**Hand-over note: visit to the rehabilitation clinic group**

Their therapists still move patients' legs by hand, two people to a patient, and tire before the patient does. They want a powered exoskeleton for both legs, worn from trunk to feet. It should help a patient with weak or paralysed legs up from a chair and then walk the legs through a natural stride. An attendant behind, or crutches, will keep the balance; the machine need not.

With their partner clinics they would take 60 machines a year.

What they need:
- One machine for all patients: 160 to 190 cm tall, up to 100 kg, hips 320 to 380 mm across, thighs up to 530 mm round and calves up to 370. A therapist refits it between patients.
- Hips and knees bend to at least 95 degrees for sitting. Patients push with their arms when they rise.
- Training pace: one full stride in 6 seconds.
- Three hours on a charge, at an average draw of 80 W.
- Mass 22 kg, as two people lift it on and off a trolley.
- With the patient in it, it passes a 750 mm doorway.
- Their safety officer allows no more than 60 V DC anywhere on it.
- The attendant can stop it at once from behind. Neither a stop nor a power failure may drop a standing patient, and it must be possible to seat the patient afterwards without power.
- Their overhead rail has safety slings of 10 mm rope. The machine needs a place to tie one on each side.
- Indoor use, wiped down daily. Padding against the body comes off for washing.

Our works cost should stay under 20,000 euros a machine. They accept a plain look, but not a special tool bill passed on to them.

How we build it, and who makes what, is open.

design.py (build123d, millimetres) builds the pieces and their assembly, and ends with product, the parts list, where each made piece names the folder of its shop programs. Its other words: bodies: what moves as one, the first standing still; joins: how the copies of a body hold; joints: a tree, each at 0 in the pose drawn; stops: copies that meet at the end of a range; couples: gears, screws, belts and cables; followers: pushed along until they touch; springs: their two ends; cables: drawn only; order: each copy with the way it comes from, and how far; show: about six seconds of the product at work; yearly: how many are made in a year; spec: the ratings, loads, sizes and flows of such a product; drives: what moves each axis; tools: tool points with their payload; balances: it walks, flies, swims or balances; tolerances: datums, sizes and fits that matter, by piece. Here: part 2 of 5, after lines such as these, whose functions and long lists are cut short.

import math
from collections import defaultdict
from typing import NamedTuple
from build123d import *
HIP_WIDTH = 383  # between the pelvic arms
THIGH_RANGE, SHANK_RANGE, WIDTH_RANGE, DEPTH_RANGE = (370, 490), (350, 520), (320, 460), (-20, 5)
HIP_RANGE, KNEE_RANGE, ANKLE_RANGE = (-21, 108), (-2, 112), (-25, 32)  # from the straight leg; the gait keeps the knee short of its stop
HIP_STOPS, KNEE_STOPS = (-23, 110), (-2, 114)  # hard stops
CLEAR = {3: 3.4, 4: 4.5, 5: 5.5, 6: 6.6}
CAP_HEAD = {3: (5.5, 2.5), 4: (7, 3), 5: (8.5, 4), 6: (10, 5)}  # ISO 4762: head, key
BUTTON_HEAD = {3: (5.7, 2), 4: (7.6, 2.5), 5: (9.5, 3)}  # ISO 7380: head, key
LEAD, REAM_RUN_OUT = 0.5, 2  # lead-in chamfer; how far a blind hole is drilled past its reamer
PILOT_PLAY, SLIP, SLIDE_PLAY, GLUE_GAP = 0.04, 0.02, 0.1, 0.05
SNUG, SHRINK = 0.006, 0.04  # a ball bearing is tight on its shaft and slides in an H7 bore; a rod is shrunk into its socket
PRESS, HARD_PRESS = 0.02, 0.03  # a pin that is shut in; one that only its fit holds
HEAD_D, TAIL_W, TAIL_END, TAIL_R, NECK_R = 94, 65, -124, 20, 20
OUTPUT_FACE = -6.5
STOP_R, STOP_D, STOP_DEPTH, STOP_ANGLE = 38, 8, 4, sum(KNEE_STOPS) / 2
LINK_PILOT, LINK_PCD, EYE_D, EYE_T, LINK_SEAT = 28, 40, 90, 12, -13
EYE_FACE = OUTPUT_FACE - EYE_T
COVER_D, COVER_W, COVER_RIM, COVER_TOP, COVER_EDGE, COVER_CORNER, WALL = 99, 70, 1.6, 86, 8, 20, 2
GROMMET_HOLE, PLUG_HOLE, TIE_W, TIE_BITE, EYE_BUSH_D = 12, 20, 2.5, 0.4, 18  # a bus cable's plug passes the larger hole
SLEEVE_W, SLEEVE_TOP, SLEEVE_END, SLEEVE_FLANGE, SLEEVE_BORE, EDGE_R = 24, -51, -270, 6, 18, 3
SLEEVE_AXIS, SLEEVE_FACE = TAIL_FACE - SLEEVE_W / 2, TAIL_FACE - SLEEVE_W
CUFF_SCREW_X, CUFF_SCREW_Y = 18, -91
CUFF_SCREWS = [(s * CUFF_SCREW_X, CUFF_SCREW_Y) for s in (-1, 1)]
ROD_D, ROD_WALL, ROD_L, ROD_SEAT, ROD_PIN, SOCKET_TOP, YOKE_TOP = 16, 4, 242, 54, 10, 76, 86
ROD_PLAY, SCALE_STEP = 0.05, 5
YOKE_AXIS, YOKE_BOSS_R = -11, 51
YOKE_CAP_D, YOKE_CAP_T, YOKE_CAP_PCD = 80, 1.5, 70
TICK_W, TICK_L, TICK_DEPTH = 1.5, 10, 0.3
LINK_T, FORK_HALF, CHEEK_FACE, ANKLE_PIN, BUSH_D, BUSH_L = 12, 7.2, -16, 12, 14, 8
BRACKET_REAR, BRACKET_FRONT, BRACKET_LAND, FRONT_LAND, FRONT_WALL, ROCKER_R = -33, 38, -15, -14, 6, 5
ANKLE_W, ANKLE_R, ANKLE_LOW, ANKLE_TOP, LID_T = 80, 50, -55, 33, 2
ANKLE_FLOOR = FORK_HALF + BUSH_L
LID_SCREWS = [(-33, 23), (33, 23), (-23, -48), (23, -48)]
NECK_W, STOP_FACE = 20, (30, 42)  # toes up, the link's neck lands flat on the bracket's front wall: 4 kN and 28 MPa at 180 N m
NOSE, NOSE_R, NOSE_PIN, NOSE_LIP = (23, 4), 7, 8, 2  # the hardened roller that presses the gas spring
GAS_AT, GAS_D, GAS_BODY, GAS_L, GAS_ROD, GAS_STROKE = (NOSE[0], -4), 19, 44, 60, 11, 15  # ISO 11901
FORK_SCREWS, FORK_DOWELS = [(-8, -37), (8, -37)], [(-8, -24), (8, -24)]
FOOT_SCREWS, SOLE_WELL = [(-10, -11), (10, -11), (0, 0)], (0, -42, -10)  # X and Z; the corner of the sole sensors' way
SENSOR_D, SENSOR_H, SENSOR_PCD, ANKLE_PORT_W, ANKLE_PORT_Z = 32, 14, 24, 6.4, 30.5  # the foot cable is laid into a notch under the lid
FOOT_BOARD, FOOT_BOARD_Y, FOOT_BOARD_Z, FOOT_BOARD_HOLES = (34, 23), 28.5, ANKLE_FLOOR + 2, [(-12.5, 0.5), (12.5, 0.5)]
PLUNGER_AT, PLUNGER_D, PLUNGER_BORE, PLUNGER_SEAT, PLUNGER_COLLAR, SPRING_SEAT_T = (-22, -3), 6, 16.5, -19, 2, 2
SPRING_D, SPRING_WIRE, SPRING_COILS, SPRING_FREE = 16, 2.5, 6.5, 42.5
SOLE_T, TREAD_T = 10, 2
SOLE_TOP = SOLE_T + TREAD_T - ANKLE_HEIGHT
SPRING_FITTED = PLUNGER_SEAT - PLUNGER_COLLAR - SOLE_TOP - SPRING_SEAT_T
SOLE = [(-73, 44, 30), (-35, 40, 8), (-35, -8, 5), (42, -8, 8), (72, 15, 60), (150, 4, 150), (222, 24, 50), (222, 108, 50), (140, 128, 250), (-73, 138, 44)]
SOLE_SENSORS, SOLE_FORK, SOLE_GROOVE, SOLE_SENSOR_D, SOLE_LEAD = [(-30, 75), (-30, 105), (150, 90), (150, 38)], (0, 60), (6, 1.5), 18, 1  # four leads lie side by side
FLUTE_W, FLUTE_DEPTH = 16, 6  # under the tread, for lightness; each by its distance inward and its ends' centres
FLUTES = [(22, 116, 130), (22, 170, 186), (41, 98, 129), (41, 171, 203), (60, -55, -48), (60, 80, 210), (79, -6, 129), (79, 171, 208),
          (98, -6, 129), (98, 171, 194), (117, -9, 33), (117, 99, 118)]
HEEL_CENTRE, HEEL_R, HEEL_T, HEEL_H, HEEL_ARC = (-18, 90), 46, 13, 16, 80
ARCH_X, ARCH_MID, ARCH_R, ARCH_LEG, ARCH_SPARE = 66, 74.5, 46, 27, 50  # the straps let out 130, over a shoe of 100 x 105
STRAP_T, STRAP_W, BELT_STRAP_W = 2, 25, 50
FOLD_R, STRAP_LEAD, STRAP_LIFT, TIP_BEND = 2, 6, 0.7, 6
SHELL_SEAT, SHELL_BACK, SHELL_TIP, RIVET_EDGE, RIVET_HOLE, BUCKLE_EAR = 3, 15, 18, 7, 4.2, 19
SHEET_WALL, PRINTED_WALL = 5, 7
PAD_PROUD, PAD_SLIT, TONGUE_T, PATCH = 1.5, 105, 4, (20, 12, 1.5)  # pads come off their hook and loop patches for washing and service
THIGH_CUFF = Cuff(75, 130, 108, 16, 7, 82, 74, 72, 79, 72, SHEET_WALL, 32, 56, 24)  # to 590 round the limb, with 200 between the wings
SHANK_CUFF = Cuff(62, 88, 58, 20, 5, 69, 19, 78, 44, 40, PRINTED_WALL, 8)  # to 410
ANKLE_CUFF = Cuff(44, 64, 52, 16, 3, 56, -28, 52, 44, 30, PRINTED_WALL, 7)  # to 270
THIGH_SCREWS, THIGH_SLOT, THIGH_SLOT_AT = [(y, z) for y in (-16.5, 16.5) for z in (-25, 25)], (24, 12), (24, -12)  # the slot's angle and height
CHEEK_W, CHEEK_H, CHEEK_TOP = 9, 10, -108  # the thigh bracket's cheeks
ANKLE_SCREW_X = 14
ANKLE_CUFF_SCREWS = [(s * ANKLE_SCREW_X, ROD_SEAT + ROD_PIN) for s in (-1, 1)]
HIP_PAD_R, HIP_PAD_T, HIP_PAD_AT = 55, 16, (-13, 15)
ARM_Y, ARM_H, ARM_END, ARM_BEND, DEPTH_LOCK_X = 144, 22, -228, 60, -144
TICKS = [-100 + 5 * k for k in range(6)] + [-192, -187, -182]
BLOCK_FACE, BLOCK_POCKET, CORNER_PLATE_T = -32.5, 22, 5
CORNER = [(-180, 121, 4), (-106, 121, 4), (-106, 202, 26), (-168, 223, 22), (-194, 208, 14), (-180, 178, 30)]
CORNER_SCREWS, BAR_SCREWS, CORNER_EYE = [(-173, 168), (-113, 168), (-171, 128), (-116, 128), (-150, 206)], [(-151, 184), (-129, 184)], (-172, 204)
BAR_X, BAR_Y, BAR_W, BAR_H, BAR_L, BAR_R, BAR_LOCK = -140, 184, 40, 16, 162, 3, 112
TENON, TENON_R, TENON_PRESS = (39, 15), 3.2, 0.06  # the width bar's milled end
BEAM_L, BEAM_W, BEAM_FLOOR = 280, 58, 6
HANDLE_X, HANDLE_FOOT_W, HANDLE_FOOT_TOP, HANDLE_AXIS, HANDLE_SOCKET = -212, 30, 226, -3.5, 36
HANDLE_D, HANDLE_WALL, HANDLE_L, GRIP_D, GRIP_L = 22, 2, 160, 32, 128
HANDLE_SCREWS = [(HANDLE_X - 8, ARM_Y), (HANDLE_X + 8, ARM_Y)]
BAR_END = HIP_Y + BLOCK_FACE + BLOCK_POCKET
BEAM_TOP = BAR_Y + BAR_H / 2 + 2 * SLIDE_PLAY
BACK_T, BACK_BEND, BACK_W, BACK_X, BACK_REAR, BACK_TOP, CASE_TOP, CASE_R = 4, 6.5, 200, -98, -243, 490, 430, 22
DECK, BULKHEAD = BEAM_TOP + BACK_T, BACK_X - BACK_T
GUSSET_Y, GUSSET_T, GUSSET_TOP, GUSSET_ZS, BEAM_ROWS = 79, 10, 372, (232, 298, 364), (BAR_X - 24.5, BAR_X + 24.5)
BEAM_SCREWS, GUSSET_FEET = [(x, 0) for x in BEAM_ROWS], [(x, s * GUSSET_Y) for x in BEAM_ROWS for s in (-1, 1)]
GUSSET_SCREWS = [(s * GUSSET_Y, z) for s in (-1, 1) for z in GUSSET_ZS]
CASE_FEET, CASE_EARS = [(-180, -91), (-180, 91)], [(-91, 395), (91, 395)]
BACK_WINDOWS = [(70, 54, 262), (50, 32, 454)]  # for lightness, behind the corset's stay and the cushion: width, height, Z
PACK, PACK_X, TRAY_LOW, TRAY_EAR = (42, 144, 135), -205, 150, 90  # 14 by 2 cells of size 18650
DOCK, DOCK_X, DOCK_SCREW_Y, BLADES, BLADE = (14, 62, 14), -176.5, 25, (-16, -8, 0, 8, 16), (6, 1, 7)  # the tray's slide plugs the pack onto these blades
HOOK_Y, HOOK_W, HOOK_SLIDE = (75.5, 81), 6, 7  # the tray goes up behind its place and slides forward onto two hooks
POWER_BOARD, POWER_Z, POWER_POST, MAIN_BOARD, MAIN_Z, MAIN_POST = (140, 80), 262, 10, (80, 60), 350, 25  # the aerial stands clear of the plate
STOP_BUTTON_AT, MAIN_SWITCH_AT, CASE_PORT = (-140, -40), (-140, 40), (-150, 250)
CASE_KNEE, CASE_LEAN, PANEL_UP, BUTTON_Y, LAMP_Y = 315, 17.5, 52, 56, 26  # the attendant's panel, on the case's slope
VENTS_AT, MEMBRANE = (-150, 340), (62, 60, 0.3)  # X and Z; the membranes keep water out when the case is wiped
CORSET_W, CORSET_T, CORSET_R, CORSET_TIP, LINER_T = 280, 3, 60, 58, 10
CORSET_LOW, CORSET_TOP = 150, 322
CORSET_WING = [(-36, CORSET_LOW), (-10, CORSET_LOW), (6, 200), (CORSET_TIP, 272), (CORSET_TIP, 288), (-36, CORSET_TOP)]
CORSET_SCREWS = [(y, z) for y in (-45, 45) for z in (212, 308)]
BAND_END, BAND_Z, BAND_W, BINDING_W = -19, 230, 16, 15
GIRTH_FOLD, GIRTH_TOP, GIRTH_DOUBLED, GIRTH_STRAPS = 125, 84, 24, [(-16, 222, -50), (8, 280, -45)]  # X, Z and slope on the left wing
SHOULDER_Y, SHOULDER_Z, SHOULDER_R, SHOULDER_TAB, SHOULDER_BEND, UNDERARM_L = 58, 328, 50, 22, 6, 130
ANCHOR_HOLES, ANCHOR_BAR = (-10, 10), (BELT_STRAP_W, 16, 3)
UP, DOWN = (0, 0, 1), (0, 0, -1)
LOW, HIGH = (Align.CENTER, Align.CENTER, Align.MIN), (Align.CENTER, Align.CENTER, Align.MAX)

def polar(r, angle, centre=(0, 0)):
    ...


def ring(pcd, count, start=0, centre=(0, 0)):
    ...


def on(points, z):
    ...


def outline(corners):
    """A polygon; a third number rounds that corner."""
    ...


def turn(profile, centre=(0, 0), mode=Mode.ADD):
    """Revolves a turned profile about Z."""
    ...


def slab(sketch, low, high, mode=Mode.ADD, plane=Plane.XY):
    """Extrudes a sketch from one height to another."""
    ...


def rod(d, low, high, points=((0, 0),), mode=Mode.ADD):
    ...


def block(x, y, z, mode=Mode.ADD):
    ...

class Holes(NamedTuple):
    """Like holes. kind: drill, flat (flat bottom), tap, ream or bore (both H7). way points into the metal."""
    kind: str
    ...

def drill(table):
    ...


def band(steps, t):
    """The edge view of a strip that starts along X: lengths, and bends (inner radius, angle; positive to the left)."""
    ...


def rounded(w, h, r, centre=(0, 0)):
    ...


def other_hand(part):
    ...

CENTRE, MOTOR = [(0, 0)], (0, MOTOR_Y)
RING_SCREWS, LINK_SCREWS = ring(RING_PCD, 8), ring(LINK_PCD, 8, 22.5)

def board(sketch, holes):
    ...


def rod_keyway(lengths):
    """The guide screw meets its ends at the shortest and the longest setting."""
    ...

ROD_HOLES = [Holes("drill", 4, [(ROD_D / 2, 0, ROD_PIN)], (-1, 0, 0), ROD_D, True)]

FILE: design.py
def rod_ticks(lengths):
    """Where the sleeve ends at each step of the setting."""
    return [length + SLEEVE_END - ROD_SEAT for length in range(lengths[0], lengths[1] + 1, SCALE_STEP)]


def leg_rod(lengths):
    """Of tube that is bought quenched and tempered; 355 MPa at the drive's peak torque."""
    key, r = rod_keyway(lengths), (ROD_D - ROD_PLAY) / 2
    with BuildPart() as tube:
        rod(2 * r, 0, ROD_L)
        rod(ROD_D - 2 * ROD_WALL, 0, ROD_L, mode=Mode.SUBTRACT)
        with BuildSketch(Plane.YZ.offset(key.floor)):
            with Locations((0, key.z)):
                SlotOverall(key.length, key.w, rotation=90)
        extrude(amount=key.w, mode=Mode.SUBTRACT)
        with Locations(*[(-r, 0, z) for z in rod_ticks(lengths)]):  # length scale, where the drive does not bend it
            Box(2 * TICK_DEPTH, TICK_L, TICK_W, mode=Mode.SUBTRACT)
        drill(ROD_HOLES)
    return tube.part


def make_thigh_rod():
    return leg_rod(THIGH_RANGE)


def make_shank_rod():
    return leg_rod(SHANK_RANGE)


EYE_HOLES = [Holes("bore", LINK_PILOT, on(CENTRE, OUTPUT_FACE), DOWN, STOP_DEPTH, sink=LINK_PILOT + 2 * LEAD),
             Holes("flat", 22, on(CENTRE, OUTPUT_FACE - STOP_DEPTH), DOWN, EYE_T - STOP_DEPTH, True),
             Holes("flat", 9.5, on(LINK_SCREWS, EYE_FACE), UP, LINK_SEAT - EYE_FACE),
             Holes("flat", 14, on([polar(33.5, s * a - 90) for a in (47, 73, 107) for s in (-1, 1)], EYE_FACE), UP, 5),  # for lightness, away from the neck
             Holes("drill", CLEAR[5], on(LINK_SCREWS, OUTPUT_FACE), DOWN, OUTPUT_FACE - LINK_SEAT, True)]


def socket_holes(axis, top):
    return [Holes("bore", round(ROD_D - ROD_PLAY - SHRINK, 2), [(0, top, axis)], (0, -1, 0), top - ROD_SEAT, sink=ROD_D + 2 * LEAD),
            Holes("drill", 4, [(0, ROD_SEAT + ROD_PIN, axis + SLEEVE_W / 2)], DOWN, SLEEVE_W, True)]


def stop_grooves(start, end):
    """The two arcs in which the stop pins run; angles from straight down toward +X."""
    with BuildSketch() as grooves:
        for zero in (-90, 90):
            SlotArc(Edge.make_three_point_arc(*[polar(STOP_R, a + zero) for a in (start + 0.4, (start + end) / 2, end - 0.4)]), STOP_D + 0.6)
    return grooves.sketch


YOKE_CAP_SCREWS = ring(YOKE_CAP_PCD, 6)
YOKE_HOLES = EYE_HOLES + socket_holes(YOKE_AXIS, YOKE_TOP) + [Holes("tap", 3, on(YOKE_CAP_SCREWS, EYE_FACE), UP, 5.3)]


def make_knee_yoke():
    neck = outline([(-27, 30), (27, 30), (13, SOCKET_TOP - 2, 20), (12, YOKE_TOP, 2), (-12, YOKE_TOP, 2), (-13, SOCKET_TOP - 2, 20)])
    swing = (KNEE_STOPS[1] - KNEE_STOPS[0]) / 2
    with BuildSketch() as shape:
        Circle(EYE_D / 2)
        add(neck)
        fillet([shape.vertices().sort_by_distance((x, 37, 0))[0] for x in (-25, 25)], 12)
    with BuildPart() as yoke:
        slab(shape.sketch, YOKE_AXIS - SLEEVE_W / 2, YOKE_AXIS + SLEEVE_W / 2)
        rod(2 * YOKE_BOSS_R, OUTPUT_FACE, SLEEVE_W, mode=Mode.SUBTRACT)
        block((-EYE_D, EYE_D), (-EYE_D, EYE_D / 2), (-2 * SLEEVE_W, EYE_FACE), Mode.SUBTRACT)
        slab(stop_grooves(-swing, swing), OUTPUT_FACE - STOP_DEPTH, OUTPUT_FACE, Mode.SUBTRACT)
        drill(YOKE_HOLES)
    return yoke.part


def make_yoke_cap():
    """It shuts the knee's inner side over the link screws."""
    with BuildPart() as cap:
        rod(YOKE_CAP_D, 0, YOKE_CAP_T)
        rod(CLEAR[3], 0, YOKE_CAP_T, YOKE_CAP_SCREWS, Mode.SUBTRACT)
    return cap.part


# ================================================================ ankle and foot
# the rocker's tail lands on the heel bracket at one end of the ankle's range, and the link's neck at the other
ROCKER_TAIL = (-BRACKET_LAND - ROCKER_R) / math.sin(math.radians(ANKLE_RANGE[0]))
NOSE_SEAT = Holes("ream", NOSE_PIN - PRESS, on([NOSE], SLEEVE_W / 2), DOWN, SLEEVE_W, True)  # it wraps two thirds of the roller
ANKLE_LINK_HOLES = socket_holes(0, SOCKET_TOP) + [Holes("ream", ANKLE_PIN - HARD_PRESS, on(CENTRE, LINK_T / 2), DOWN, LINK_T, True, ANKLE_PIN + 2 * LEAD),
                                      Holes("drill", CLEAR[5], on(ANKLE_CUFF_SCREWS, SLEEVE_W / 2), DOWN, SLEEVE_W, True)]


def make_ankle_link():
    neck, half, tilt = ANKLE_R + 1.5, NECK_W / 2, ANKLE_RANGE[1] / 2
    head = outline([(-half, 0), (half, 0), (half, neck - 6, 6), (21, neck + 4, 8), (21, SOCKET_TOP, 10), (-21, SOCKET_TOP, 10), (-21, neck + 4, 8), (-half, neck - 6, 6)])
    nose = Pos(*NOSE) * Rot(0, 0, tilt) * outline([(-NOSE[0], -NOSE_LIP), (NOSE_R, -NOSE_LIP, 1), (NOSE_R, NOSE_R, NOSE_R), (-NOSE[0], 2 * NOSE_R)])
    with BuildSketch() as shape:
        add(head)
        Circle(13)
        SlotCenterPoint((ROCKER_TAIL / 2, 0), (ROCKER_TAIL, 0), 2 * ROCKER_R)
        Polygon((ROCKER_TAIL, ROCKER_R), (0, ROCKER_R), (-half, 16), align=None)
        add(nose)
        fillet([shape.vertices().sort_by_distance((x, y, 0))[0] for x, y in ((-half, 16), (half, 12), (-12, -5), (13, -1), (ROCKER_TAIL, ROCKER_R))], 5.5)
    with BuildPart() as link:
        slab(shape.sketch, -SLEEVE_W / 2, SLEEVE_W / 2)
        for s in (-1, 1):
            block((-ANKLE_W, ANKLE_W), (-ANKLE_R, neck), (s * LINK_T / 2, s * SLEEVE_W), Mode.SUBTRACT)
        drill(ANKLE_LINK_HOLES + [NOSE_SEAT])
    return link.part


PLUNGER_MOUTH, GAS_MOUTH = ((x, SOLE_TOP, z) for x, z in (PLUNGER_AT, GAS_AT))
GAS_ROOF = SOLE_TOP + GAS_BODY + 2 * SLIDE_PLAY
BRACKET_HOLES = [
    Holes("ream", BUSH_D, on(CENTRE, -FORK_HALF), DOWN, -FORK_HALF - CHEEK_FACE, True, BUSH_D + 2 * LEAD),
    Holes("tap", 5, on(FORK_SCREWS, FORK_HALF), DOWN, 10),
    Holes("ream", 4 - PRESS, on(FORK_DOWELS, FORK_HALF), DOWN, FORK_HALF - CHEEK_FACE, True),
    Holes("drill", 6, on([SOLE_WELL[:2]], FORK_HALF), DOWN, FORK_HALF - SOLE_WELL[2] + 1),
    Holes("drill", 6, [(0, SOLE_TOP, SOLE_WELL[2])], (0, 1, 0), SOLE_WELL[1] - SOLE_TOP + 4),
    Holes("flat", PLUNGER_BORE, [PLUNGER_MOUTH], (0, 1, 0), PLUNGER_SEAT - SOLE_TOP),
    Holes("drill", PLUNGER_D + 0.2, [(PLUNGER_AT[0], PLUNGER_SEAT, PLUNGER_AT[1])], (0, 1, 0), BRACKET_LAND - PLUNGER_SEAT, True),
    Holes("flat", GAS_D + 0.5, [GAS_MOUTH], (0, 1, 0), GAS_ROOF - SOLE_TOP),
    Holes("flat", GAS_ROD + 1, [(GAS_AT[0], GAS_ROOF, GAS_AT[1])], (0, 1, 0), FRONT_LAND + 1 - GAS_ROOF, True),
    Holes("tap", 5, [(x, SOLE_TOP, z) for x, z in FOOT_SCREWS], (0, 1, 0), 13.5)]


def make_heel_bracket_right():
    low, high = (polar(along, 90 - ANKLE_RANGE[1], polar(NECK_W / 2, -ANKLE_RANGE[1])) for along in STOP_FACE)
    inside, base = BRACKET_FRONT - FRONT_WALL, [(BRACKET_REAR, SOLE_TOP), (BRACKET_FRONT, SOLE_TOP), (BRACKET_FRONT, high[1], 6)]
    with BuildPart() as bracket:
        slab(outline(base + [(BRACKET_REAR, high[1], 22)]), CHEEK_FACE, -FORK_HALF)
        slab(rounded(GAS_ROD + 7, GAS_STROKE + 1, 3.2, (GAS_AT[0], FRONT_LAND + (GAS_STROKE + 1) / 2)), GAS_AT[1] - GAS_ROD / 2 - 0.7, -FORK_HALF, Mode.SUBTRACT)  # for the gas spring's rod
        slab(outline(base + [high, low, (inside, 8, 10), (inside, FRONT_LAND, 3.2), (12, FRONT_LAND), (8, BRACKET_LAND, 10), (BRACKET_REAR, BRACKET_LAND)]), -FORK_HALF, FORK_HALF)
        drill(BRACKET_HOLES)
    return bracket.part


def make_heel_bracket_left():
    return other_hand(make_heel_bracket_right())


def ankle_outline():
    half = ANKLE_W / 2
    shield = outline([(-half, ANKLE_R), (-half, -24, 20), (-27, ANKLE_LOW, 7), (27, ANKLE_LOW, 7), (half, -24, 20), (half, ANKLE_R)])
    with BuildSketch() as sketch:
        Circle(ANKLE_R - 0.5)
        Rectangle(ANKLE_W + 2, -ANKLE_LOW, align=(Align.CENTER, Align.MAX))
        add(shield, mode=Mode.INTERSECT)
        fillet([sketch.vertices().sort_by_distance((x, 30, 0))[0] for x in (-half, half)], 8)
    return sketch.sketch


FOOT_BOARD_POSTS = [(x, FOOT_BOARD_Y + y) for x, y in FOOT_BOARD_HOLES]
ANKLE_HOUSING_HOLES = [
    Holes("ream", BUSH_D, on(CENTRE, FORK_HALF), UP, BUSH_L, True, BUSH_D + 2 * LEAD),
    Holes("ream", 4 + SLIP, on(FORK_DOWELS, FORK_HALF), UP, BUSH_L, True),
    Holes("drill", CLEAR[5], on(FORK_SCREWS, FORK_HALF), UP, BUSH_L, True),
    Holes("tap", 3, on(LID_SCREWS, ANKLE_TOP), DOWN, 7),
    Holes("tap", 3, on(FOOT_BOARD_POSTS, FOOT_BOARD_Z), DOWN, 6),
    Holes("drill", 6, on([SOLE_WELL[:2]], FORK_HALF), UP, BUSH_L, True)]


def make_ankle_housing():
    side = lambda s: [(s * 19, 42, 7), (s * 27, 15, 4), (s * 37, 11, 7), (s * 37, -22, 12), (s * 15, -47, 7)]
    port = lambda s: [(s * 8, ANKLE_R - 12), (s * ANKLE_PORT_W / 2, ANKLE_R - 6.5, 3), (s * ANKLE_PORT_W / 2, ANKLE_R - 3, 3), (s * 8, ANKLE_R + 2)]
    skin = FORK_HALF + 2.5
    with BuildPart() as housing:
        slab(ankle_outline(), FORK_HALF, ANKLE_TOP)
        slab(outline(side(1) + side(-1)[::-1]), ANKLE_FLOOR, ANKLE_TOP, Mode.SUBTRACT)
        slab(outline(port(1) + port(-1)[::-1]), 2 * ANKLE_PORT_Z - ANKLE_TOP, ANKLE_TOP, Mode.SUBTRACT)
        slab(rounded(17, 26, 6, (0, 27)), skin, ANKLE_FLOOR, Mode.SUBTRACT)
        for s in (-1, 1):  # for lightness, beside the spine that carries the bush
            slab(outline([(s * 15, 10, 6), (s * 36, 10, 7), (s * 36, -21, 12), (s * 15, -45, 4)]), skin, ANKLE_FLOOR, Mode.SUBTRACT)
        rod(7, ANKLE_FLOOR, FOOT_BOARD_Z, FOOT_BOARD_POSTS)
        drill(ANKLE_HOUSING_HOLES)
    return housing.part


def make_foot_board():
    """It joins the ankle's encoder and the four sole sensors to the foot cable"""
    return board(rounded(*FOOT_BOARD, 4), FOOT_BOARD_HOLES)


SENSOR_SCREWS = ring(SENSOR_PCD, 3, 90)


def make_ankle_lid():
    with BuildPart() as lid:
        slab(ankle_outline(), 0, LID_T)
        rod(CLEAR[3], 0, LID_T, LID_SCREWS + SENSOR_SCREWS, Mode.SUBTRACT)
    return lid.part


PLUNGER = [(0, PLUNGER_SEAT - 8), (PLUNGER_D, PLUNGER_SEAT - 8, LEAD), (PLUNGER_D, PLUNGER_SEAT - PLUNGER_COLLAR), (PLUNGER_BORE - 0.3, PLUNGER_SEAT - PLUNGER_COLLAR, 0.2),
           (PLUNGER_BORE - 0.3, PLUNGER_SEAT, 0.3), (PLUNGER_D, PLUNGER_SEAT), (PLUNGER_D, -ROCKER_R, 1.5), (0, -ROCKER_R)]


def make_ankle_plunger():
    with BuildPart() as plunger:
        turn(PLUNGER)
    return plunger.part


def make_spring_seat():
    with BuildPart() as seat:
        rod(SPRING_D, 0, SPRING_SEAT_T)
    return seat.part


def make_ankle_spring():
    with BuildPart() as spring:
        rod(SPRING_D, 0, SPRING_FITTED)
        rod(SPRING_D - 2 * SPRING_WIRE, 0, SPRING_FITTED, mode=Mode.SUBTRACT)
    return spring.part


HEEL_SCREWS = [polar(HEEL_R, 180 + a, HEEL_CENTRE) for a in (-20, 20)]
ARCH_LOOPS = [(ARCH_X, ARCH_MID + s * (ARCH_R + STRAP_T + FOLD_R)) for s in (-1, 1)]
ARCH_SCREWS = [(x + s * BUCKLE_EAR, y) for x, y in ARCH_LOOPS for s in (-1, 1)]
SOLE_PORT = (0, -SOLE_WELL[2])
SOLE_HOLES = [Holes("drill", CLEAR[5], [(x, -z, 0) for x, z in FOOT_SCREWS], UP, SOLE_T, True, 11.2),
              Holes("drill", 6, [(*SOLE_PORT, SOLE_GROOVE[1])], UP, SOLE_T - SOLE_GROOVE[1], True),  # with the leads in, it is filled with silicone
              Holes("tap", 8, [(PLUNGER_AT[0], -PLUNGER_AT[1], 0)], UP, SOLE_T, True),
              Holes("tap", 4, on(HEEL_SCREWS + ARCH_SCREWS, 0), UP, SOLE_T, True)]
SOLE_TURNS = [(max(x, SOLE_FORK[0]), SOLE_FORK[1]) for x, _ in SOLE_SENSORS]  # the forefoot's leads follow the middle flute, so that no rib is cut
SOLE_RIMS = [tuple(Vector(p) + (Vector(turn_at) - Vector(p)).normalized() * (SOLE_SENSOR_D / 2 + 2))[:2] for p, turn_at in zip(SOLE_SENSORS, SOLE_TURNS)]
GROOVES = [(SOLE_PORT, SOLE_FORK), (SOLE_FORK, SOLE_TURNS[-1]), *zip(SOLE_TURNS, SOLE_RIMS)]


def make_foot_plate_right():
    """It bears 35 MPa at each push-off, and 218 when 1200 N on the ball of the foot drive the ankle against its stop."""
    with BuildPart() as plate:
        slab(outline(SOLE), 0, SOLE_T)
        with BuildSketch():
            for y, start, end in FLUTES:
                SlotCenterPoint(((start + end) / 2, y), (end, y), FLUTE_W)
        extrude(amount=FLUTE_DEPTH, dir=UP, mode=Mode.SUBTRACT)
        with BuildSketch():  # the sensors' leads lie in these grooves
            for start, end in GROOVES:
                SlotCenterPoint((Vector(start) + Vector(end)) / 2, end, SOLE_GROOVE[0])
        extrude(amount=SOLE_GROOVE[1], dir=UP, mode=Mode.SUBTRACT)
        drill(SOLE_HOLES)
    return plate.part


def make_foot_plate_left():
    return other_hand(make_foot_plate_right())


def make_tread():
    with BuildPart() as tread:
        slab(outline(SOLE), 0, TREAD_T)
        rod(11.4, 0, TREAD_T, [(x, -z) for x, z in FOOT_SCREWS], Mode.SUBTRACT)  # screws and keys pass it
        rod(9, 0, TREAD_T, [(PLUNGER_AT[0], -PLUNGER_AT[1])], Mode.SUBTRACT)
    return tread.part


def make_heel_stop():
    screws = [(x - HEEL_CENTRE[0], y - HEEL_CENTRE[1]) for x, y in HEEL_SCREWS]
    with BuildPart() as stop:
        with BuildSketch():
            SlotArc(Edge.make_three_point_arc(*[polar(HEEL_R, 180 + s * HEEL_ARC / 2) for s in (-1, 0, 1)]), HEEL_T)
        extrude(amount=HEEL_H)
        fillet(stop.edges().group_by(Axis.Z)[-1], 2.5)
        rod(CLEAR[4], 0, HEEL_H, screws, Mode.SUBTRACT)
    return stop.part


# ================================================================ straps and cuffs
class Strap(NamedTuple):
    steps: list
    w: float
    holes: list  # along the first length, and across it


def strap(spec):
    edge = band(spec.steps, STRAP_T)
    with BuildPart() as webbing:
        slab(edge, -spec.w / 2, spec.w / 2)
        drill([Holes("drill", CLEAR[4], [(x, 0, z)], (0, 1, 0), STRAP_T) for x, z in spec.holes])
    return webbing.part


FOLD = (FOLD_R, -180)


def doubled(spare, run, w=STRAP_W):
    """A strap that is sewn to its slider, lies doubled over the first steps of its run, and turns round a loop's bar."""
    back = [(step[0] + STRAP_T + 2 * FOLD_R, -step[1]) if isinstance(step, tuple) else step for step in spare[::-1]]
    return Strap([STRAP_LEAD, *back, FOLD, *run], w, [])


def wing_tip(cuff, back=0, side=1):
    """A point outside the straight tip of a shell's wing."""
    root = polar(cuff.bore_r + cuff.wall, cuff.wing, (cuff.r - SHELL_SEAT - cuff.bore_r, cuff.flat / 2))
    x, y = polar(SHELL_TIP - back, cuff.wing + 90, root)
    return x, side * y


def cuff_strap(cuff):
    """From the loop on one wing, over its tip, round the pad, and through the buckle on the other wing."""
    r, tip, pad = cuff.r + STRAP_LIFT - cuff.cinch, polar(-TIP_BEND, cuff.wing, wing_tip(cuff)), (0, cuff.flat / 2 + cuff.cinch)
    meets = math.degrees(math.atan2(tip[1] - pad[1], tip[0]) + math.acos((r - TIP_BEND) / math.dist(tip, pad)))
    over, span, round_pad = (TIP_BEND, meets - cuff.wing), math.sqrt(math.dist(tip, pad) ** 2 - (r - TIP_BEND) ** 2), (r, 180 - meets)
    middle = [round_pad, 2 * pad[1], round_pad] if cuff.flat else [(r, 2 * round_pad[1])]
    return doubled([RIVET_EDGE, over, span, (r, cuff.spare)], [RIVET_EDGE, over, span, *middle, span, over, SHELL_TIP, (10, -70), 18])


ARCH_DOUBLED, ANCHORED = [ARCH_LEG, (ARCH_R, ARCH_SPARE)], [(SHOULDER_TAB / 2, z) for z in ANCHOR_HOLES]
INSTEP_STRAP = doubled([ARCH_LEG + STRAP_T, ARCH_DOUBLED[1]], [ARCH_LEG + STRAP_T, (ARCH_R, 90), 22, (10, -45), 16])
BUCKLE_STRAP = doubled(ARCH_DOUBLED, [ARCH_LEG, (ARCH_R, 88)])
SHOULDER_STRAP = Strap([SHOULDER_TAB, (SHOULDER_BEND, 90), 160, (SHOULDER_R, -180), 140], BELT_STRAP_W, ANCHORED)
UNDERARM_STRAP = Strap([SHOULDER_TAB, (SHOULDER_BEND, 90), UNDERARM_L], BELT_STRAP_W, ANCHORED)
CORSET_BAND = Strap([BAND_END - BACK_X - CORSET_R, (CORSET_R, 60)], BAND_W, [])
GIRTH_STRAP = doubled([GIRTH_DOUBLED], [GIRTH_TOP, *2 * [(FOLD_R, 180), GIRTH_FOLD, FOLD, GIRTH_FOLD]], BELT_STRAP_W)
SHOULDER_SPAN = SHOULDER_TAB + 2 * (SHOULDER_BEND + SHOULDER_R)
ANCHORS = [(s * SHOULDER_Y, SHOULDER_Z + SHOULDER_TAB / 2 + dz) for s in (-1, 1) for dz in (0, SHOULDER_SPAN)]
SHOULDER_SCREWS = [(y + dy, z) for y, z in ANCHORS for dy in ANCHOR_HOLES]


def make_thigh_strap():
    return strap(cuff_strap(THIGH_CUFF))


def make_shank_strap():
    return strap(cuff_strap(SHANK_CUFF))


def make_ankle_strap():
    return strap(cuff_strap(ANKLE_CUFF))


def make_instep_strap():
    return strap(INSTEP_STRAP)


def make_buckle_strap():
    return strap(BUCKLE_STRAP)


def make_shoulder_strap():
    return strap(SHOULDER_STRAP)


def make_underarm_strap():
    return strap(UNDERARM_STRAP)


def make_anchor_bar():
    """It clamps a harness strap across its whole width."""
    with BuildPart() as bar:
        slab(rounded(*ANCHOR_BAR[:2], 3), 0, ANCHOR_BAR[2])
        rod(CLEAR[4], 0, ANCHOR_BAR[2], [(x, 0) for x in ANCHOR_HOLES], Mode.SUBTRACT)
    return bar.part


def make_corset_band():
    return strap(CORSET_BAND)


def make_girth_strap():
    """Folded up on the left wing. Its slider sets it to a trunk of 750 to 1100, and its buckle bites the waist or chest strap: 260 N at the hips' peak torque"""
    return strap(GIRTH_STRAP)


def cushion(r, high, thick, crown):
    """The section of a pad, crowned on both faces, with rolled rims."""
    rim, z, outer, inner = (thick - crown - 1) / 2 - 0.3, high / 2, r - crown, r - thick + 1
    return Plane.XZ * outline([(outer, -z, rim), (r, 0, 20), (outer, z, rim), (inner, z, rim), (r - thick, 0), (inner, -z, rim)])


def pad_sections(cuff):
    """A cuff pad's full section, and what is left of it where the shell lies on it."""
    seat, z = cuff.r - SHELL_SEAT, cuff.high / 2 + 1
    section = cushion(cuff.r + PAD_PROUD, cuff.high, cuff.thick + PAD_PROUD, cuff.crown)
    return section, section - Plane.XZ * outline([(seat - 1, -z), (cuff.r + 5, -z), (cuff.r + 5, z), (seat - 1, z), (seat, 0)])


def cuff_pad(cuff):
    """Skinned foam, open beside the buckle."""
    (full, thin), edge = pad_sections(cuff), cuff.wing + 15
    with BuildPart() as pad:
        for section, start, end in ((full, -PAD_SLIT, -edge), (thin, -edge, edge), (full, edge, 356 - PAD_SLIT)):
            revolve(Rot(0, 0, start) * section, Axis.Z, end - start)
    return pad.part


def make_thigh_pad():
    """It follows the shell's flat back and wings, and lies flat across the open side."""
    cuff, (full, thin) = THIGH_CUFF, pad_sections(THIGH_CUFF)
    wing, corner = cuff.flat / 2, cuff.flat / 2 + cuff.cinch
    arcs = [(thin, -corner, -PAD_SLIT, -90), (thin, -wing, -90, 0), (thin, wing, 0, 90), (thin, corner, 90, PAD_SLIT), (full, corner, PAD_SLIT, 180), (full, -corner, 180, 356 - PAD_SLIT)]
    with BuildPart() as pad:
        extrude(Pos(0, -wing) * thin, 2 * wing, dir=(0, 1, 0))
        extrude(Pos(cuff.cinch, -corner) * Rot(0, 0, 180) * full, 2 * corner, dir=(0, 1, 0))
        for section, y, start, end in arcs:
            revolve(Pos(0, y) * Rot(0, 0, start) * Pos(wing - abs(y), 0) * section, Axis((0, y, 0), UP), end - start)
    return pad.part


def make_shank_pad():
    return cuff_pad(SHANK_CUFF)


def make_ankle_pad():
    return cuff_pad(ANKLE_CUFF)


def tongue_steps(cuff):
    r = cuff.r - cuff.thick - cuff.cinch - TONGUE_T + 0.5
    return [(r, 90), cuff.flat + 2 * cuff.cinch, (r, 90)] if cuff.flat else [(r, 180)]


def tongue(cuff):
    """Cemented inside the pad's short end, it lies under the strap where a large limb opens the pad."""
    with BuildPart() as flap:
        slab(band(tongue_steps(cuff), TONGUE_T), -cuff.shell_high / 2, cuff.shell_high / 2)
    return flap.part


def make_thigh_tongue():
    return tongue(THIGH_CUFF)


def make_shank_tongue():
    return tongue(SHANK_CUFF)


def make_ankle_tongue():
    return tongue(ANKLE_CUFF)


def make_instep_pad():
    with BuildPart() as pad:
        revolve(cushion(ARCH_R, 58, 11, 3), Axis.Z, 180)
    return pad.part


def make_hip_pad():
    with BuildPart() as pad:
        with BuildSketch(Plane.XZ) as section:
            Polygon((0, 0), (HIP_PAD_R, 0), (HIP_PAD_R - 1, HIP_PAD_T - 2), (HIP_PAD_R / 3, HIP_PAD_T), (0, HIP_PAD_T), align=None)
            fillet(section.vertices().sort_by(Axis.X)[-2], 10)
        revolve(axis=Axis.Z)
    return pad.part


def shell_steps(cuff):
    return [SHELL_TIP, (cuff.bore_r, cuff.wing), cuff.flat, (cuff.bore_r, cuff.wing), SHELL_TIP]


def rivet_seat(cuff, side):
    """For the strap's loop or its buckle."""
    return Plane(wing_tip(cuff, RIVET_EDGE, side), x_dir=DOWN, z_dir=polar(1, side * cuff.wing))


def trough(cuff):
    """Open toward the limb, with flared tips."""
    tips = [Vector(wing_tip(cuff, 0, side)) for side in (-1, 1)]
    with BuildPart() as shell:
        slab(Pos(tips[0]) * Rot(0, 0, 90 - cuff.wing) * band(shell_steps(cuff), cuff.wall), -cuff.shell_high / 2, cuff.shell_high / 2)
        ends = shell.edges().filter_by(lambda edge: abs(edge.length - cuff.wall) < 0.01)
        fillet([edge for tip in tips for edge in ends.sort_by_distance(tip)[:2]], cuff.corner)
        for seat in (rivet_seat(cuff, side) for side in (-1, 1)):
            drill([Holes("drill", RIVET_HOLE, [seat.from_local_coords((s * BUCKLE_EAR, 0, 0)) for s in (-1, 1)], -seat.z_dir, cuff.wall)])
    return shell.part


def cuff_shell(cuff, saddle, thick):
    """The wings thicken toward a saddle that lies on the leg's frame. With all 600 N of the knee's peak torque in one end of the strap they bear 30 MPa."""
    body, (x, y), middle = trough(cuff), wing_tip(cuff, SHELL_TIP), cuff.r - SHELL_SEAT - cuff.bore_r
    with BuildSketch() as back:
        with BuildLine():
            ThreePointArc((x, -y), (cuff.r - SHELL_SEAT + SHELL_BACK, 0), (x, y))
            Polyline((x, y), (middle, 0), (x, -y))
        make_face()
    with BuildPart() as shell:
        slab(back.sketch, -cuff.shell_high / 2, cuff.shell_high / 2)
        split(bisect_by=Plane.YZ.offset(cuff.reach - 0.5), keep=Keep.BOTTOM)
        slab(saddle, cuff.reach - thick, cuff.reach, plane=Plane.YZ)
        rod(2 * cuff.bore_r, -cuff.high, cuff.high, [(middle, 0)], Mode.SUBTRACT)
        add(body)
    return shell.part


SADDLE_T, LARGE_WASHER = 8, (5.3, 15, 1.2)  # ISO 7093
THIGH_SHELL_HOLES = [Holes("drill", CLEAR[4], [(THIGH_CUFF.r - SHELL_SEAT, y, z) for y, z in THIGH_SCREWS], (1, 0, 0), SHEET_WALL, True, 2.24 * 4)]


def make_thigh_shell():
    """Rolled sheet. Pushed near its tip, a wing bears 93 MPa at its slot's ends under the hip's rated torque (285 N), and 262 under its peak."""
    cuff, (angle, z), body = THIGH_CUFF, THIGH_SLOT_AT, trough(THIGH_CUFF)
    with BuildPart() as shell:
        add(body)
        for s in (-1, 1):
            with BuildSketch(Plane((*polar(cuff.r, s * angle, (0, s * cuff.flat / 2)), z), x_dir=UP, z_dir=polar(-1, s * angle))):
                SlotOverall(*THIGH_SLOT)
            extrude(amount=2 * SHEET_WALL, both=True, mode=Mode.SUBTRACT)
        drill(THIGH_SHELL_HOLES)
    return shell.part


BRACKET_FACE, THIGH_CUFF_Y = SLEEVE_FACE - THIGH_CUFF.reach + THIGH_CUFF.r - SHELL_SEAT + SHEET_WALL, CUFF_SCREW_Y - THIGH_CUFF.screws_z
THIGH_BRACKET_HOLES = [Holes("drill", CLEAR[5], on(CUFF_SCREWS, SLEEVE_FACE), DOWN, SLEEVE_FACE - BRACKET_FACE, True),
                       Holes("tap", 4, [(x, THIGH_CUFF_Y + y, SLEEVE_FACE + CHEEK_H) for x, y in THIGH_SCREWS], DOWN, SLEEVE_FACE + CHEEK_H - BRACKET_FACE, True)]

def make_thigh_bracket():
    """Its cheeks straddle the leg sleeve and take the hip's push by their form"""
    half, head, low = SLEEVE_W / 2 + CHEEK_W, CUFF_SCREW_X + 8, THIGH_CUFF_Y - 31
    side = lambda s: [(s * half, low, 4), (s * half, CHEEK_TOP - 6, 20), (s * head, CUFF_SCREW_Y - 8, 10), (s * head, CUFF_SCREW_Y + 8, 6)]
    with BuildPart() as bracket:
        slab(outline(side(1) + side(-1)[::-1]), BRACKET_FACE, SLEEVE_FACE + CHEEK_H)
        block((-TAIL_W, TAIL_W), (CHEEK_TOP, 0), (SLEEVE_FACE, 0), Mode.SUBTRACT)
        block((-(SLEEVE_W + SLIDE_PLAY) / 2, (SLEEVE_W + SLIDE_PLAY) / 2), (SLEEVE_END, 0), (SLEEVE_FACE, 0), Mode.SUBTRACT)
        slab(rounded(18, 36, 8.5, (0, THIGH_CUFF_Y)), BRACKET_FACE, SLEEVE_FACE, Mode.SUBTRACT)
        drill(THIGH_BRACKET_HOLES)
    return bracket.part


def saddled(cuff, saddle, screw_x):
    """Two M5 on large washers hold it; their seats are sunk from the inside."""
    body, seats = cuff_shell(cuff, saddle, 18), [(cuff.reach - SADDLE_T, s * screw_x, cuff.screws_z) for s in (-1, 1)]
    with BuildPart() as shell:
        add(body)
        drill([Holes("drill", CLEAR[5] + 0.2, seats, (1, 0, 0), SADDLE_T), Holes("flat", LARGE_WASHER[1] + 1, seats, (-1, 0, 0), 16)])
    return shell.part


def make_shank_shell():
    wide, top = CUFF_SCREW_X + 11, SHANK_CUFF.screws_z + 12
    return saddled(SHANK_CUFF, outline([(-14, -22, 5), (14, -22, 5), (wide, 8, 10), (wide, top, 7), (-wide, top, 7), (-wide, 8, 10)]), CUFF_SCREW_X)


def make_ankle_shell():
    wide, low = ANKLE_SCREW_X + 12, ANKLE_CUFF.screws_z - 11
    body = saddled(ANKLE_CUFF, outline([(-wide, low, 10), (wide, low, 10), (wide, -16, 8), (13, 10, 5), (-13, 10, 5), (-wide, -16, 8)]), ANKLE_SCREW_X)
    with BuildPart() as shell:
        add(body)
        drill([Holes("flat", 10, [(ANKLE_CUFF.reach, 0, ANKLE_CUFF.shell_high / 2)], (-1, 0, 0), 5)])  # for the guide screw's head at the shortest setting
    return shell.part


# ================================================================ pelvis
ARM_HOLES = EYE_HOLES + [Holes("drill", CLEAR[5], on(HANDLE_SCREWS, OUTPUT_FACE), DOWN, EYE_T, True)]


def make_pelvic_arm_right():
    low, high = ARM_Y - ARM_H / 2, ARM_Y + ARM_H / 2
    bar = outline([(ARM_END, low, 4), (-54, low, ARM_BEND - ARM_H), (-34, 10), (8, 20), (-32, high, ARM_BEND), (ARM_END, high, 4)])
    with BuildPart() as arm:
        with BuildSketch(Plane.XY.offset(EYE_FACE)) as shape:
            Circle(EYE_D / 2)
            add(bar)
            fillet([shape.vertices().sort_by_distance(p)[0] for p in ((1, 45, 0), (-37, 26, 0))], 15)
        extrude(amount=EYE_T)
        fillet(arm.edges().filter_by(Plane.XY), EDGE_R)
        slab(stop_grooves(STOP_ANGLE + HIP_STOPS[0], STOP_ANGLE + HIP_STOPS[1]), OUTPUT_FACE - STOP_DEPTH, OUTPUT_FACE, Mode.SUBTRACT)
        with BuildSketch(Plane.XY.offset(EYE_FACE)):  # the lock's stud meets its ends
            with Locations((DEPTH_LOCK_X - sum(DEPTH_RANGE) / 2, ARM_Y)):
                SlotOverall(DEPTH_RANGE[1] - DEPTH_RANGE[0] + 6, CLEAR[6])
        extrude(amount=EYE_T, mode=Mode.SUBTRACT)
        with BuildSketch(Plane.XY.offset(OUTPUT_FACE)):  # depth scale
            with Locations(*[(x, ARM_Y) for x in TICKS]):
                SlotOverall(TICK_L, TICK_W, rotation=90)
        extrude(amount=-TICK_DEPTH, mode=Mode.SUBTRACT)
        drill(ARM_HOLES)
    return arm.part


def make_pelvic_arm_left():
    return other_hand(make_pelvic_arm_right())


BLOCK_TOP = OUTPUT_FACE + 2 * SLIDE_PLAY
BLOCK_HOLES = [Holes("tap", 5, on(CORNER_SCREWS, BLOCK_TOP), DOWN, 12.5),
               Holes("drill", CLEAR[5], on(BAR_SCREWS, BLOCK_TOP), DOWN, BLOCK_TOP - BLOCK_FACE - BLOCK_POCKET, True),
               Holes("tap", 6, on([(DEPTH_LOCK_X, ARM_Y)], EYE_FACE), DOWN, EYE_FACE - BLOCK_FACE, True),
               Holes("drill", 14, on([CORNER_EYE], BLOCK_TOP), DOWN, BLOCK_TOP - BLOCK_FACE, True)]


def arm_channel(low, high):
    block((ARM_END - 10, 0), (ARM_Y - (ARM_H + SLIDE_PLAY) / 2, ARM_Y + (ARM_H + SLIDE_PLAY) / 2), (low, high), Mode.SUBTRACT)


def make_corner_block_right():
    with BuildPart() as corner:
        slab(outline(CORNER), BLOCK_FACE, BLOCK_TOP)
        arm_channel(EYE_FACE, BLOCK_TOP)
        for dx in (-19, 20):  # for lightness
            slab(rounded(24, 14, 5.5, (DEPTH_LOCK_X + dx, ARM_Y)), BLOCK_FACE + 3, BLOCK_TOP, Mode.SUBTRACT)
        slab(rounded(*TENON, TENON_R, (BAR_X, BAR_Y)), BLOCK_FACE, BLOCK_FACE + BLOCK_POCKET, Mode.SUBTRACT)
        drill(BLOCK_HOLES)
    return corner.part


def make_corner_block_left():
    return other_hand(make_corner_block_right())


CORNER_PLATE_HOLES = [Holes("ream", EYE_BUSH_D - HARD_PRESS, on([CORNER_EYE], CORNER_PLATE_T), DOWN, CORNER_PLATE_T, True)]


def make_corner_plate():
    window = outline([(DEPTH_LOCK_X - 17, 110), (DEPTH_LOCK_X + 17, 110), (DEPTH_LOCK_X + 17, 167, 3), (DEPTH_LOCK_X - 17, 167, 3)])
    with BuildPart() as plate:
        slab(outline(CORNER), 0, CORNER_PLATE_T)
        slab(window, 0, CORNER_PLATE_T, Mode.SUBTRACT)
        rod(CLEAR[5], 0, CORNER_PLATE_T, CORNER_SCREWS + BAR_SCREWS, Mode.SUBTRACT)
        drill(CORNER_PLATE_HOLES)
    return plate.part


BAR_HOLES = [Holes("tap", 5, [(x - BAR_X, y - BAR_Y, 0) for x, y in BAR_SCREWS], DOWN, 12.5),
             Holes("tap", 6, [(0, -BAR_H / 2, -BAR_LOCK)], (0, 1, 0), BAR_H, True),
             Holes("drill", 12, [(x - BAR_X, 0, -BAR_L) for x, _ in BAR_SCREWS], UP, 120)]  # for lightness


def make_width_bar():
    """Its tenon is pressed into the corner block, and bears 35 MPa under the hip's peak torque or 106 N m of sideways bending; the screws only keep it home."""
    with BuildPart() as bar:
        slab(rounded(*[size + TENON_PRESS for size in TENON], TENON_R + TENON_PRESS / 2), -BLOCK_POCKET - LEAD, 0)
        chamfer(bar.edges().group_by(Axis.Z)[-1], LEAD)
        slab(rounded(BAR_W, BAR_H, BAR_R), -BAR_L, -BLOCK_POCKET - LEAD)
        drill(BAR_HOLES)
    return bar.part


BEAM_LOW = BAR_Y - BAR_H / 2 - BEAM_FLOOR
BEAM_HOLES = [Holes("tap", 5, on(BEAM_SCREWS, BEAM_TOP), DOWN, 11), Holes("drill", 5.3, on(GUSSET_FEET, BEAM_TOP), DOWN, BEAM_TOP - BEAM_LOW, True)]


def make_rear_beam():
    middle = BAR_END - BAR_LOCK + (sum(WIDTH_RANGE) / 2 - HIP_WIDTH) / 2
    with BuildPart() as beam:
        with BuildSketch(Plane.XY.offset(BEAM_LOW)):
            with Locations((BAR_X, 0)):
                RectangleRounded(BEAM_W, BEAM_L, 4)
                with GridLocations(0, 34, 1, 3):  # for lightness
                    Circle(12.5, mode=Mode.SUBTRACT)
            with Locations((BAR_X, -middle), (BAR_X, middle)):  # the locks' studs meet their ends
                SlotOverall((WIDTH_RANGE[1] - WIDTH_RANGE[0]) / 2 + 6, CLEAR[6], rotation=90, mode=Mode.SUBTRACT)
        extrude(amount=BEAM_TOP - BEAM_LOW)
        block((BAR_X - BAR_W / 2 - SLIDE_PLAY, BAR_X + BAR_W / 2 + SLIDE_PLAY), (-BEAM_L, BEAM_L), (BEAM_LOW + BEAM_FLOOR, BEAM_TOP), Mode.SUBTRACT)
        drill(BEAM_HOLES)
    return beam.part


HANDLE_PIN_Y = HANDLE_FOOT_TOP - HANDLE_SOCKET / 2
HANDLE_FOOT_HOLES = [Holes("tap", 5, on(HANDLE_SCREWS, OUTPUT_FACE), UP, 10),
                     Holes("drill", 4, [(HANDLE_X, HANDLE_PIN_Y, EYE_FACE)], UP, HANDLE_FOOT_W, True),
                     Holes("bore", HANDLE_D + SLIDE_PLAY, [(HANDLE_X, HANDLE_FOOT_TOP, HANDLE_AXIS)], (0, -1, 0), HANDLE_SOCKET, sink=HANDLE_D + 1),
                     Holes("flat", 18, [(HANDLE_X, HANDLE_FOOT_TOP - HANDLE_SOCKET, HANDLE_AXIS)], (0, -1, 0), 28)]  # for lightness


def make_handle_foot():
    rear, front, low = HANDLE_X - HANDLE_FOOT_W / 2, HANDLE_X + HANDLE_FOOT_W / 2, ARM_Y - ARM_H / 2 - 6
    with BuildPart() as foot:
        slab(outline([(rear, low, 4), (front, low, 4), (front, HANDLE_FOOT_TOP, 2), (rear, HANDLE_FOOT_TOP, 2)]), EYE_FACE, EYE_FACE + HANDLE_FOOT_W)
        arm_channel(EYE_FACE, OUTPUT_FACE)
        drill(HANDLE_FOOT_HOLES)
    return foot.part


HANDLE_TUBE_HOLES = [Holes("drill", 4, [(HANDLE_D / 2, 0, HANDLE_SOCKET / 2)], (-1, 0, 0), HANDLE_D, True)]


def make_handle_tube():
    with BuildPart() as tube:
        rod(HANDLE_D, 0, HANDLE_L)
        rod(HANDLE_D - 2 * HANDLE_WALL, 0, HANDLE_L, mode=Mode.SUBTRACT)
        drill(HANDLE_TUBE_HOLES)
    return tube.part


# ================================================================ back unit and harness
def board_holes(size):
    return [(sx * (size[0] / 2 - 5), sy * (size[1] / 2 - 5)) for sx in (-1, 1) for sy in (-1, 1)]


POWER_HOLES = board_holes(POWER_BOARD) + [(0, s * (POWER_BOARD[1] / 2 - 5)) for s in (-1, 1)]
MAIN_HOLES = board_holes(MAIN_BOARD)
POWER_POSTS, MAIN_POSTS = [(y, POWER_Z + z) for y, z in POWER_HOLES], [(y, MAIN_Z + z) for y, z in MAIN_HOLES]
TRAY_SCREWS = [(PACK_X, s * TRAY_EAR) for s in (-1, 1)]
DOCK_SCREWS = [(DOCK_X, s * DOCK_SCREW_Y) for s in (-1, 1)]
CLINCH = {4: (5.4, 7.9), 5: (6.4, 8.7)}  # hole, body
BACK_PLATE_HOLES = [Holes("drill", d, [(BACK_X, y, z) for y, z in points], (-1, 0, 0), BACK_T, True, sink) for d, points, sink in (
    (CLINCH[4][0], CORSET_SCREWS + SHOULDER_SCREWS, 0), (4.2, POWER_POSTS + MAIN_POSTS, 0), (CLEAR[4] + 0.3, CASE_EARS, 0), (CLEAR[4], GUSSET_SCREWS, 2.24 * 4))]
DECK_HOLES = [Holes("drill", d, on(points, BEAM_TOP), UP, BACK_T, True) for d, points in ((CLEAR[5], BEAM_SCREWS + GUSSET_FEET), (CLEAR[4] + 0.3, CASE_FEET + DOCK_SCREWS), (CLINCH[5][0], TRAY_SCREWS))]
HOOK_X = PACK_X - HOOK_W / 2  # the front of a hook's neck


def make_power_board():
    return board(rounded(*POWER_BOARD, 3), POWER_HOLES)


def make_main_board():
    return board(rounded(*MAIN_BOARD, 3), MAIN_HOLES)


def make_back_plate():
    """With its two gussets it passes both hips' torque to the trunk."""
    half = BACK_W / 2
    edge = outline([(BACK_REAR, BEAM_TOP), (BACK_X, BEAM_TOP, BACK_BEND + BACK_T), (BACK_X, BACK_TOP), (BULKHEAD, BACK_TOP), (BULKHEAD, DECK, BACK_BEND), (BACK_REAR, DECK)])
    with BuildPart() as plate:
        slab(edge, -half, half, plane=Plane.XZ)
        fillet(plate.edges().filter_by(Axis.Z).group_by(Axis.X)[0] + plate.edges().filter_by(Axis.X).group_by(Axis.Z)[-1], CASE_R)
        slab(rounded(PACK[0] + 3 + HOOK_SLIDE, PACK[1] + 3, 6, (PACK_X - HOOK_SLIDE / 2, 0)), BEAM_TOP, DECK, Mode.SUBTRACT)
        slab(rounded(HOOK_W + HOOK_SLIDE + 1, 2 * HOOK_Y[1] + 3, 1, (HOOK_X - (HOOK_W + HOOK_SLIDE) / 2, 0)), BEAM_TOP, DECK, Mode.SUBTRACT)
        for w, h, z in BACK_WINDOWS:
            slab(rounded(w, h, 10, (0, z)), BULKHEAD, BACK_X, Mode.SUBTRACT, Plane.YZ)
        drill(BACK_PLATE_HOLES + DECK_HOLES)
    return plate.part


GUSSET_HOLES = [Holes("tap", 5, [(x, DECK, GUSSET_T / 2) for x in BEAM_ROWS], (0, 1, 0), 16),
                Holes("tap", 4, [(BULKHEAD, z, GUSSET_T / 2) for z in GUSSET_ZS], (-1, 0, 0), 9.5)]


def make_gusset():
    """Y is up. It bears 105 MPa at a hip's peak torque, and each screw in its foot 2.7 kN."""
    rear, bend = BEAM_ROWS[0] - 6, BACK_BEND + 0.5
    with BuildPart() as gusset:
        slab(outline([(rear, DECK), (BULKHEAD, DECK, bend), (BULKHEAD, GUSSET_TOP), (BULKHEAD - 14, GUSSET_TOP, 4), (BULKHEAD - 27, 240, 25), (rear, DECK + 20, 4)]), 0, GUSSET_T)
        rod(18, 0, GUSSET_T, [(BAR_X, DECK + 16)], Mode.SUBTRACT)
        drill(GUSSET_HOLES)
    return gusset.part


def case_body(inset):
    rear, top, half = BACK_REAR + inset, CASE_TOP - inset, BACK_W / 2 - inset
    knee = CASE_KNEE - inset * math.tan(math.radians(CASE_LEAN / 2))
    brow = rear + (top - knee) * math.tan(math.radians(CASE_LEAN))
    with BuildPart() as body:
        slab(outline([(rear, DECK), (BULKHEAD, DECK), (BULKHEAD, top), (brow, top, 55 - inset), (rear, knee, 160 - inset)]), -half, half, plane=Plane.XZ)
        fillet([e for e in body.edges().filter_by(Plane.XZ) if e.center().X < BULKHEAD - 1 and e.center().Z > DECK + 1], CASE_R - inset)
    return body.part


CASE_PORTS = {s: Plane((CASE_PORT[0], s * BACK_W / 2, CASE_PORT[1]), z_dir=(0, s, 0)) for s in (1, -1)}
PANEL = Plane((BACK_REAR, 0, CASE_KNEE), x_dir=(0, -1, 0), z_dir=(-1, 0, 0)).location * Rot(-CASE_LEAN, 0, 0) * Pos(0, PANEL_UP)
BUTTONS, LAMPS = ({name: PANEL * Pos(s * y, 0) for s, name in zip((1, -1), names)} for y, names in ((BUTTON_Y, ("step", "pause")), (LAMP_Y, ("Ready", "Warning"))))


def make_back_case():
    skin, room, middle, half = case_body(0), case_body(WALL), case_body(WALL / 2), BACK_W / 2
    with BuildPart() as ribs:  # they take a blow on the stop button
        with Locations((STOP_BUTTON_AT[0], 0, CASE_TOP)):
            with GridLocations(34, 0, 2, 1):
                Box(4, BACK_W, 18, align=HIGH)
        add(middle, mode=Mode.INTERSECT)
    with BuildPart() as case:
        add(skin)
        add(room, mode=Mode.SUBTRACT)
        for x, y in CASE_FEET:
            block((x - 6, x + 6), (y - math.copysign(6, y), math.copysign(half - 1, y)), (DECK, DECK + 14))
        add(ribs.part)
        for y, z in CASE_EARS:
            block((BULKHEAD - 14, BULKHEAD), (y - math.copysign(6, y), math.copysign(half - 1, y)), (z - 6, z + 6))
        slab(outline([(BULKHEAD - BACK_BEND - 1, DECK), (BULKHEAD, DECK), (BULKHEAD, DECK + BACK_BEND + 1)]), -half, half, Mode.SUBTRACT, Plane.XZ)  # clears the plate's bend
        with BuildSketch(Plane.XZ):  # vents
            with Locations(VENTS_AT):
                with GridLocations(0, 9, 1, 6):
                    SlotOverall(50, 3)
        extrude(amount=half, both=True, mode=Mode.SUBTRACT)
        with Locations((*MAIN_SWITCH_AT, CASE_TOP)):
            Box(19.2, 13, 4 * WALL, mode=Mode.SUBTRACT)
        drill([Holes("flat", 5, on(CASE_FEET, DECK), UP, 8), Holes("flat", 5, [(BULKHEAD, y, z) for y, z in CASE_EARS], (-1, 0, 0), 8),  # for M4 inserts
               Holes("drill", 16.2, on([STOP_BUTTON_AT], CASE_TOP), DOWN, WALL),
               *[Holes("drill", PLUG_HOLE, [p.origin], -p.z_dir, WALL) for p in CASE_PORTS.values()],
               *[Holes("drill", d, [p.position for p in places], -PANEL.z_axis.direction, WALL) for d, places in ((16.2, [PANEL, *BUTTONS.values()]), (8.2, LAMPS.values()))]])
    return case.part


TRAY_FLOOR = TRAY_LOW + 3


def make_battery_tray():
    """It hangs on its hooks while the thumb screws are out; their heads stand free below it."""
    hook = outline([(HOOK_X - HOOK_W, BEAM_TOP), (HOOK_X, BEAM_TOP), (HOOK_X, DECK + 0.3), (HOOK_X + HOOK_W - 2, DECK + 0.3), (HOOK_X + HOOK_W, DECK + 1.3), (HOOK_X + HOOK_W, DECK + 5), (HOOK_X - HOOK_W, DECK + 5)])
    with BuildPart() as tray:
        slab(rounded(PACK[0] + 7, PACK[1] + 7, 9, (PACK_X, 0)), TRAY_LOW, BEAM_TOP)
        fillet(tray.edges().group_by(Axis.Z)[0], 3)
        slab(rounded(PACK[0] + 7 + HOOK_SLIDE, 2 * HOOK_Y[1] + 6, 9, (PACK_X - HOOK_SLIDE / 2, 0)), BEAM_TOP - 3, BEAM_TOP)
        block((PACK_X - 1.5, PACK_X + 1.5), (-TRAY_EAR, TRAY_EAR), (TRAY_LOW, BEAM_TOP))
        rod(12, TRAY_LOW, BEAM_TOP, TRAY_SCREWS)
        for s in (-1, 1):
            slab(hook, *sorted(s * y for y in HOOK_Y), plane=Plane.XZ)
        slab(rounded(PACK[0] + 0.6, PACK[1] + 0.6, 6, (PACK_X, 0)), TRAY_FLOOR, BEAM_TOP, Mode.SUBTRACT)
        rod(6, TRAY_LOW, BEAM_TOP, TRAY_SCREWS, Mode.SUBTRACT)
    return tray.part


def wrap_steps(inset, t):
    """A sheet round the wearer's back, from the tip of the left wing to the tip of the right."""
    wing, bend = CORSET_TIP - BACK_X - CORSET_R, (CORSET_R - inset - t, 90)
    return [wing, bend, CORSET_W - 2 * CORSET_R, bend, wing]


KEY_HOLE = 10  # the corset's screws come out through the liner


def wrap(inset, t, hole):
    edge = Pos(CORSET_TIP, CORSET_W / 2 - inset) * Rot(0, 0, 180) * band(wrap_steps(inset, t), t)
    with BuildPart() as sheet:
        slab(edge, CORSET_LOW, CORSET_TOP)
        slab(outline([(BACK_X - 1, CORSET_LOW), *CORSET_WING[1:], (BACK_X - 1, CORSET_TOP)]), -CORSET_W, CORSET_W, Mode.INTERSECT, Plane.XZ)
        drill([Holes("drill", hole, [(BACK_X + inset, y, z) for y, z in CORSET_SCREWS], (1, 0, 0), t)])
    return sheet.part


def make_corset():
    return wrap(0, CORSET_T, CLEAR[4])


def make_corset_liner():
    return wrap(CORSET_T, LINER_T, KEY_HOLE)


WING_TOP = [Vector(x, 0, z) for x, z in CORSET_WING[-2:]]


def make_corset_binding():
    """It covers the cut top edge of a wing and its liner."""
    with BuildPart() as tape:
        slab(rounded((WING_TOP[0] - WING_TOP[1]).length, BINDING_W, 2), 0, STRAP_T)
    return tape.part


STAY_T, CUSHION_T = 2, 10


def make_corset_stay():
    with BuildPart() as stay:
        slab(rounded(120, CORSET_TOP - CORSET_LOW - 10, 12, (0, (CORSET_TOP + CORSET_LOW) / 2)), 0, STAY_T)
        rod(CLEAR[4], 0, STAY_T, CORSET_SCREWS, Mode.SUBTRACT)
    return stay.part


def make_back_cushion():
    with BuildPart() as pad:
        slab(rounded(2 * SHOULDER_Y - BELT_STRAP_W - 4, BACK_TOP - SHOULDER_Z - 6, 14, (0, (BACK_TOP + SHOULDER_Z) / 2)), 0, CUSHION_T)
    return pad.part


def make_waist_strap():
    with BuildPart() as webbing:
        slab(outline([(-24, 208), (56, 82, 3), (100, 104, 3), (22, 224)]), 0, STRAP_T)
    return webbing.part


def make_chest_strap():
    with BuildPart() as webbing:
        slab(outline([(6, 244), (56, 214, 70), (82, 153, 3), (110, 183, 3), (84, 258, 90), (30, 290)]), 0, STRAP_T)
    return webbing.part


# ================================================================ bought parts
def socket(key, top, depth):
    with BuildSketch(Plane.XY.offset(top)) as hexagon:
        RegularPolygon(key / 2, 6, major_radius=False)
    extrude(hexagon.sketch, -depth, mode=Mode.SUBTRACT)


def make_cap_screw(d, length):
    head, key = CAP_HEAD[d]
    with BuildPart() as screw:
        turn([(0, -length), (d, -length, 0.12 * d), (d, 0), (head, 0), (head, d, 0.1 * d), (0, d)])
        socket(key, d, 0.55 * d)
    return screw.part


def make_button_screw(d, length):
    head, key = BUTTON_HEAD[d]
    with BuildPart() as screw:
        with BuildSketch(Plane.XZ):
            with BuildLine():
                Polyline((0.4 * d, 0.55 * d), (0, 0.55 * d), (0, -length), (d / 2, -length), (d / 2, 0), (head / 2, 0), (head / 2, 0.08 * d))
                RadiusArc((head / 2, 0.08 * d), (0.4 * d, 0.55 * d), -d)
            make_face()
        revolve(axis=Axis.Z)
        socket(key, 0.55 * d, 0.35 * d)
    return screw.part
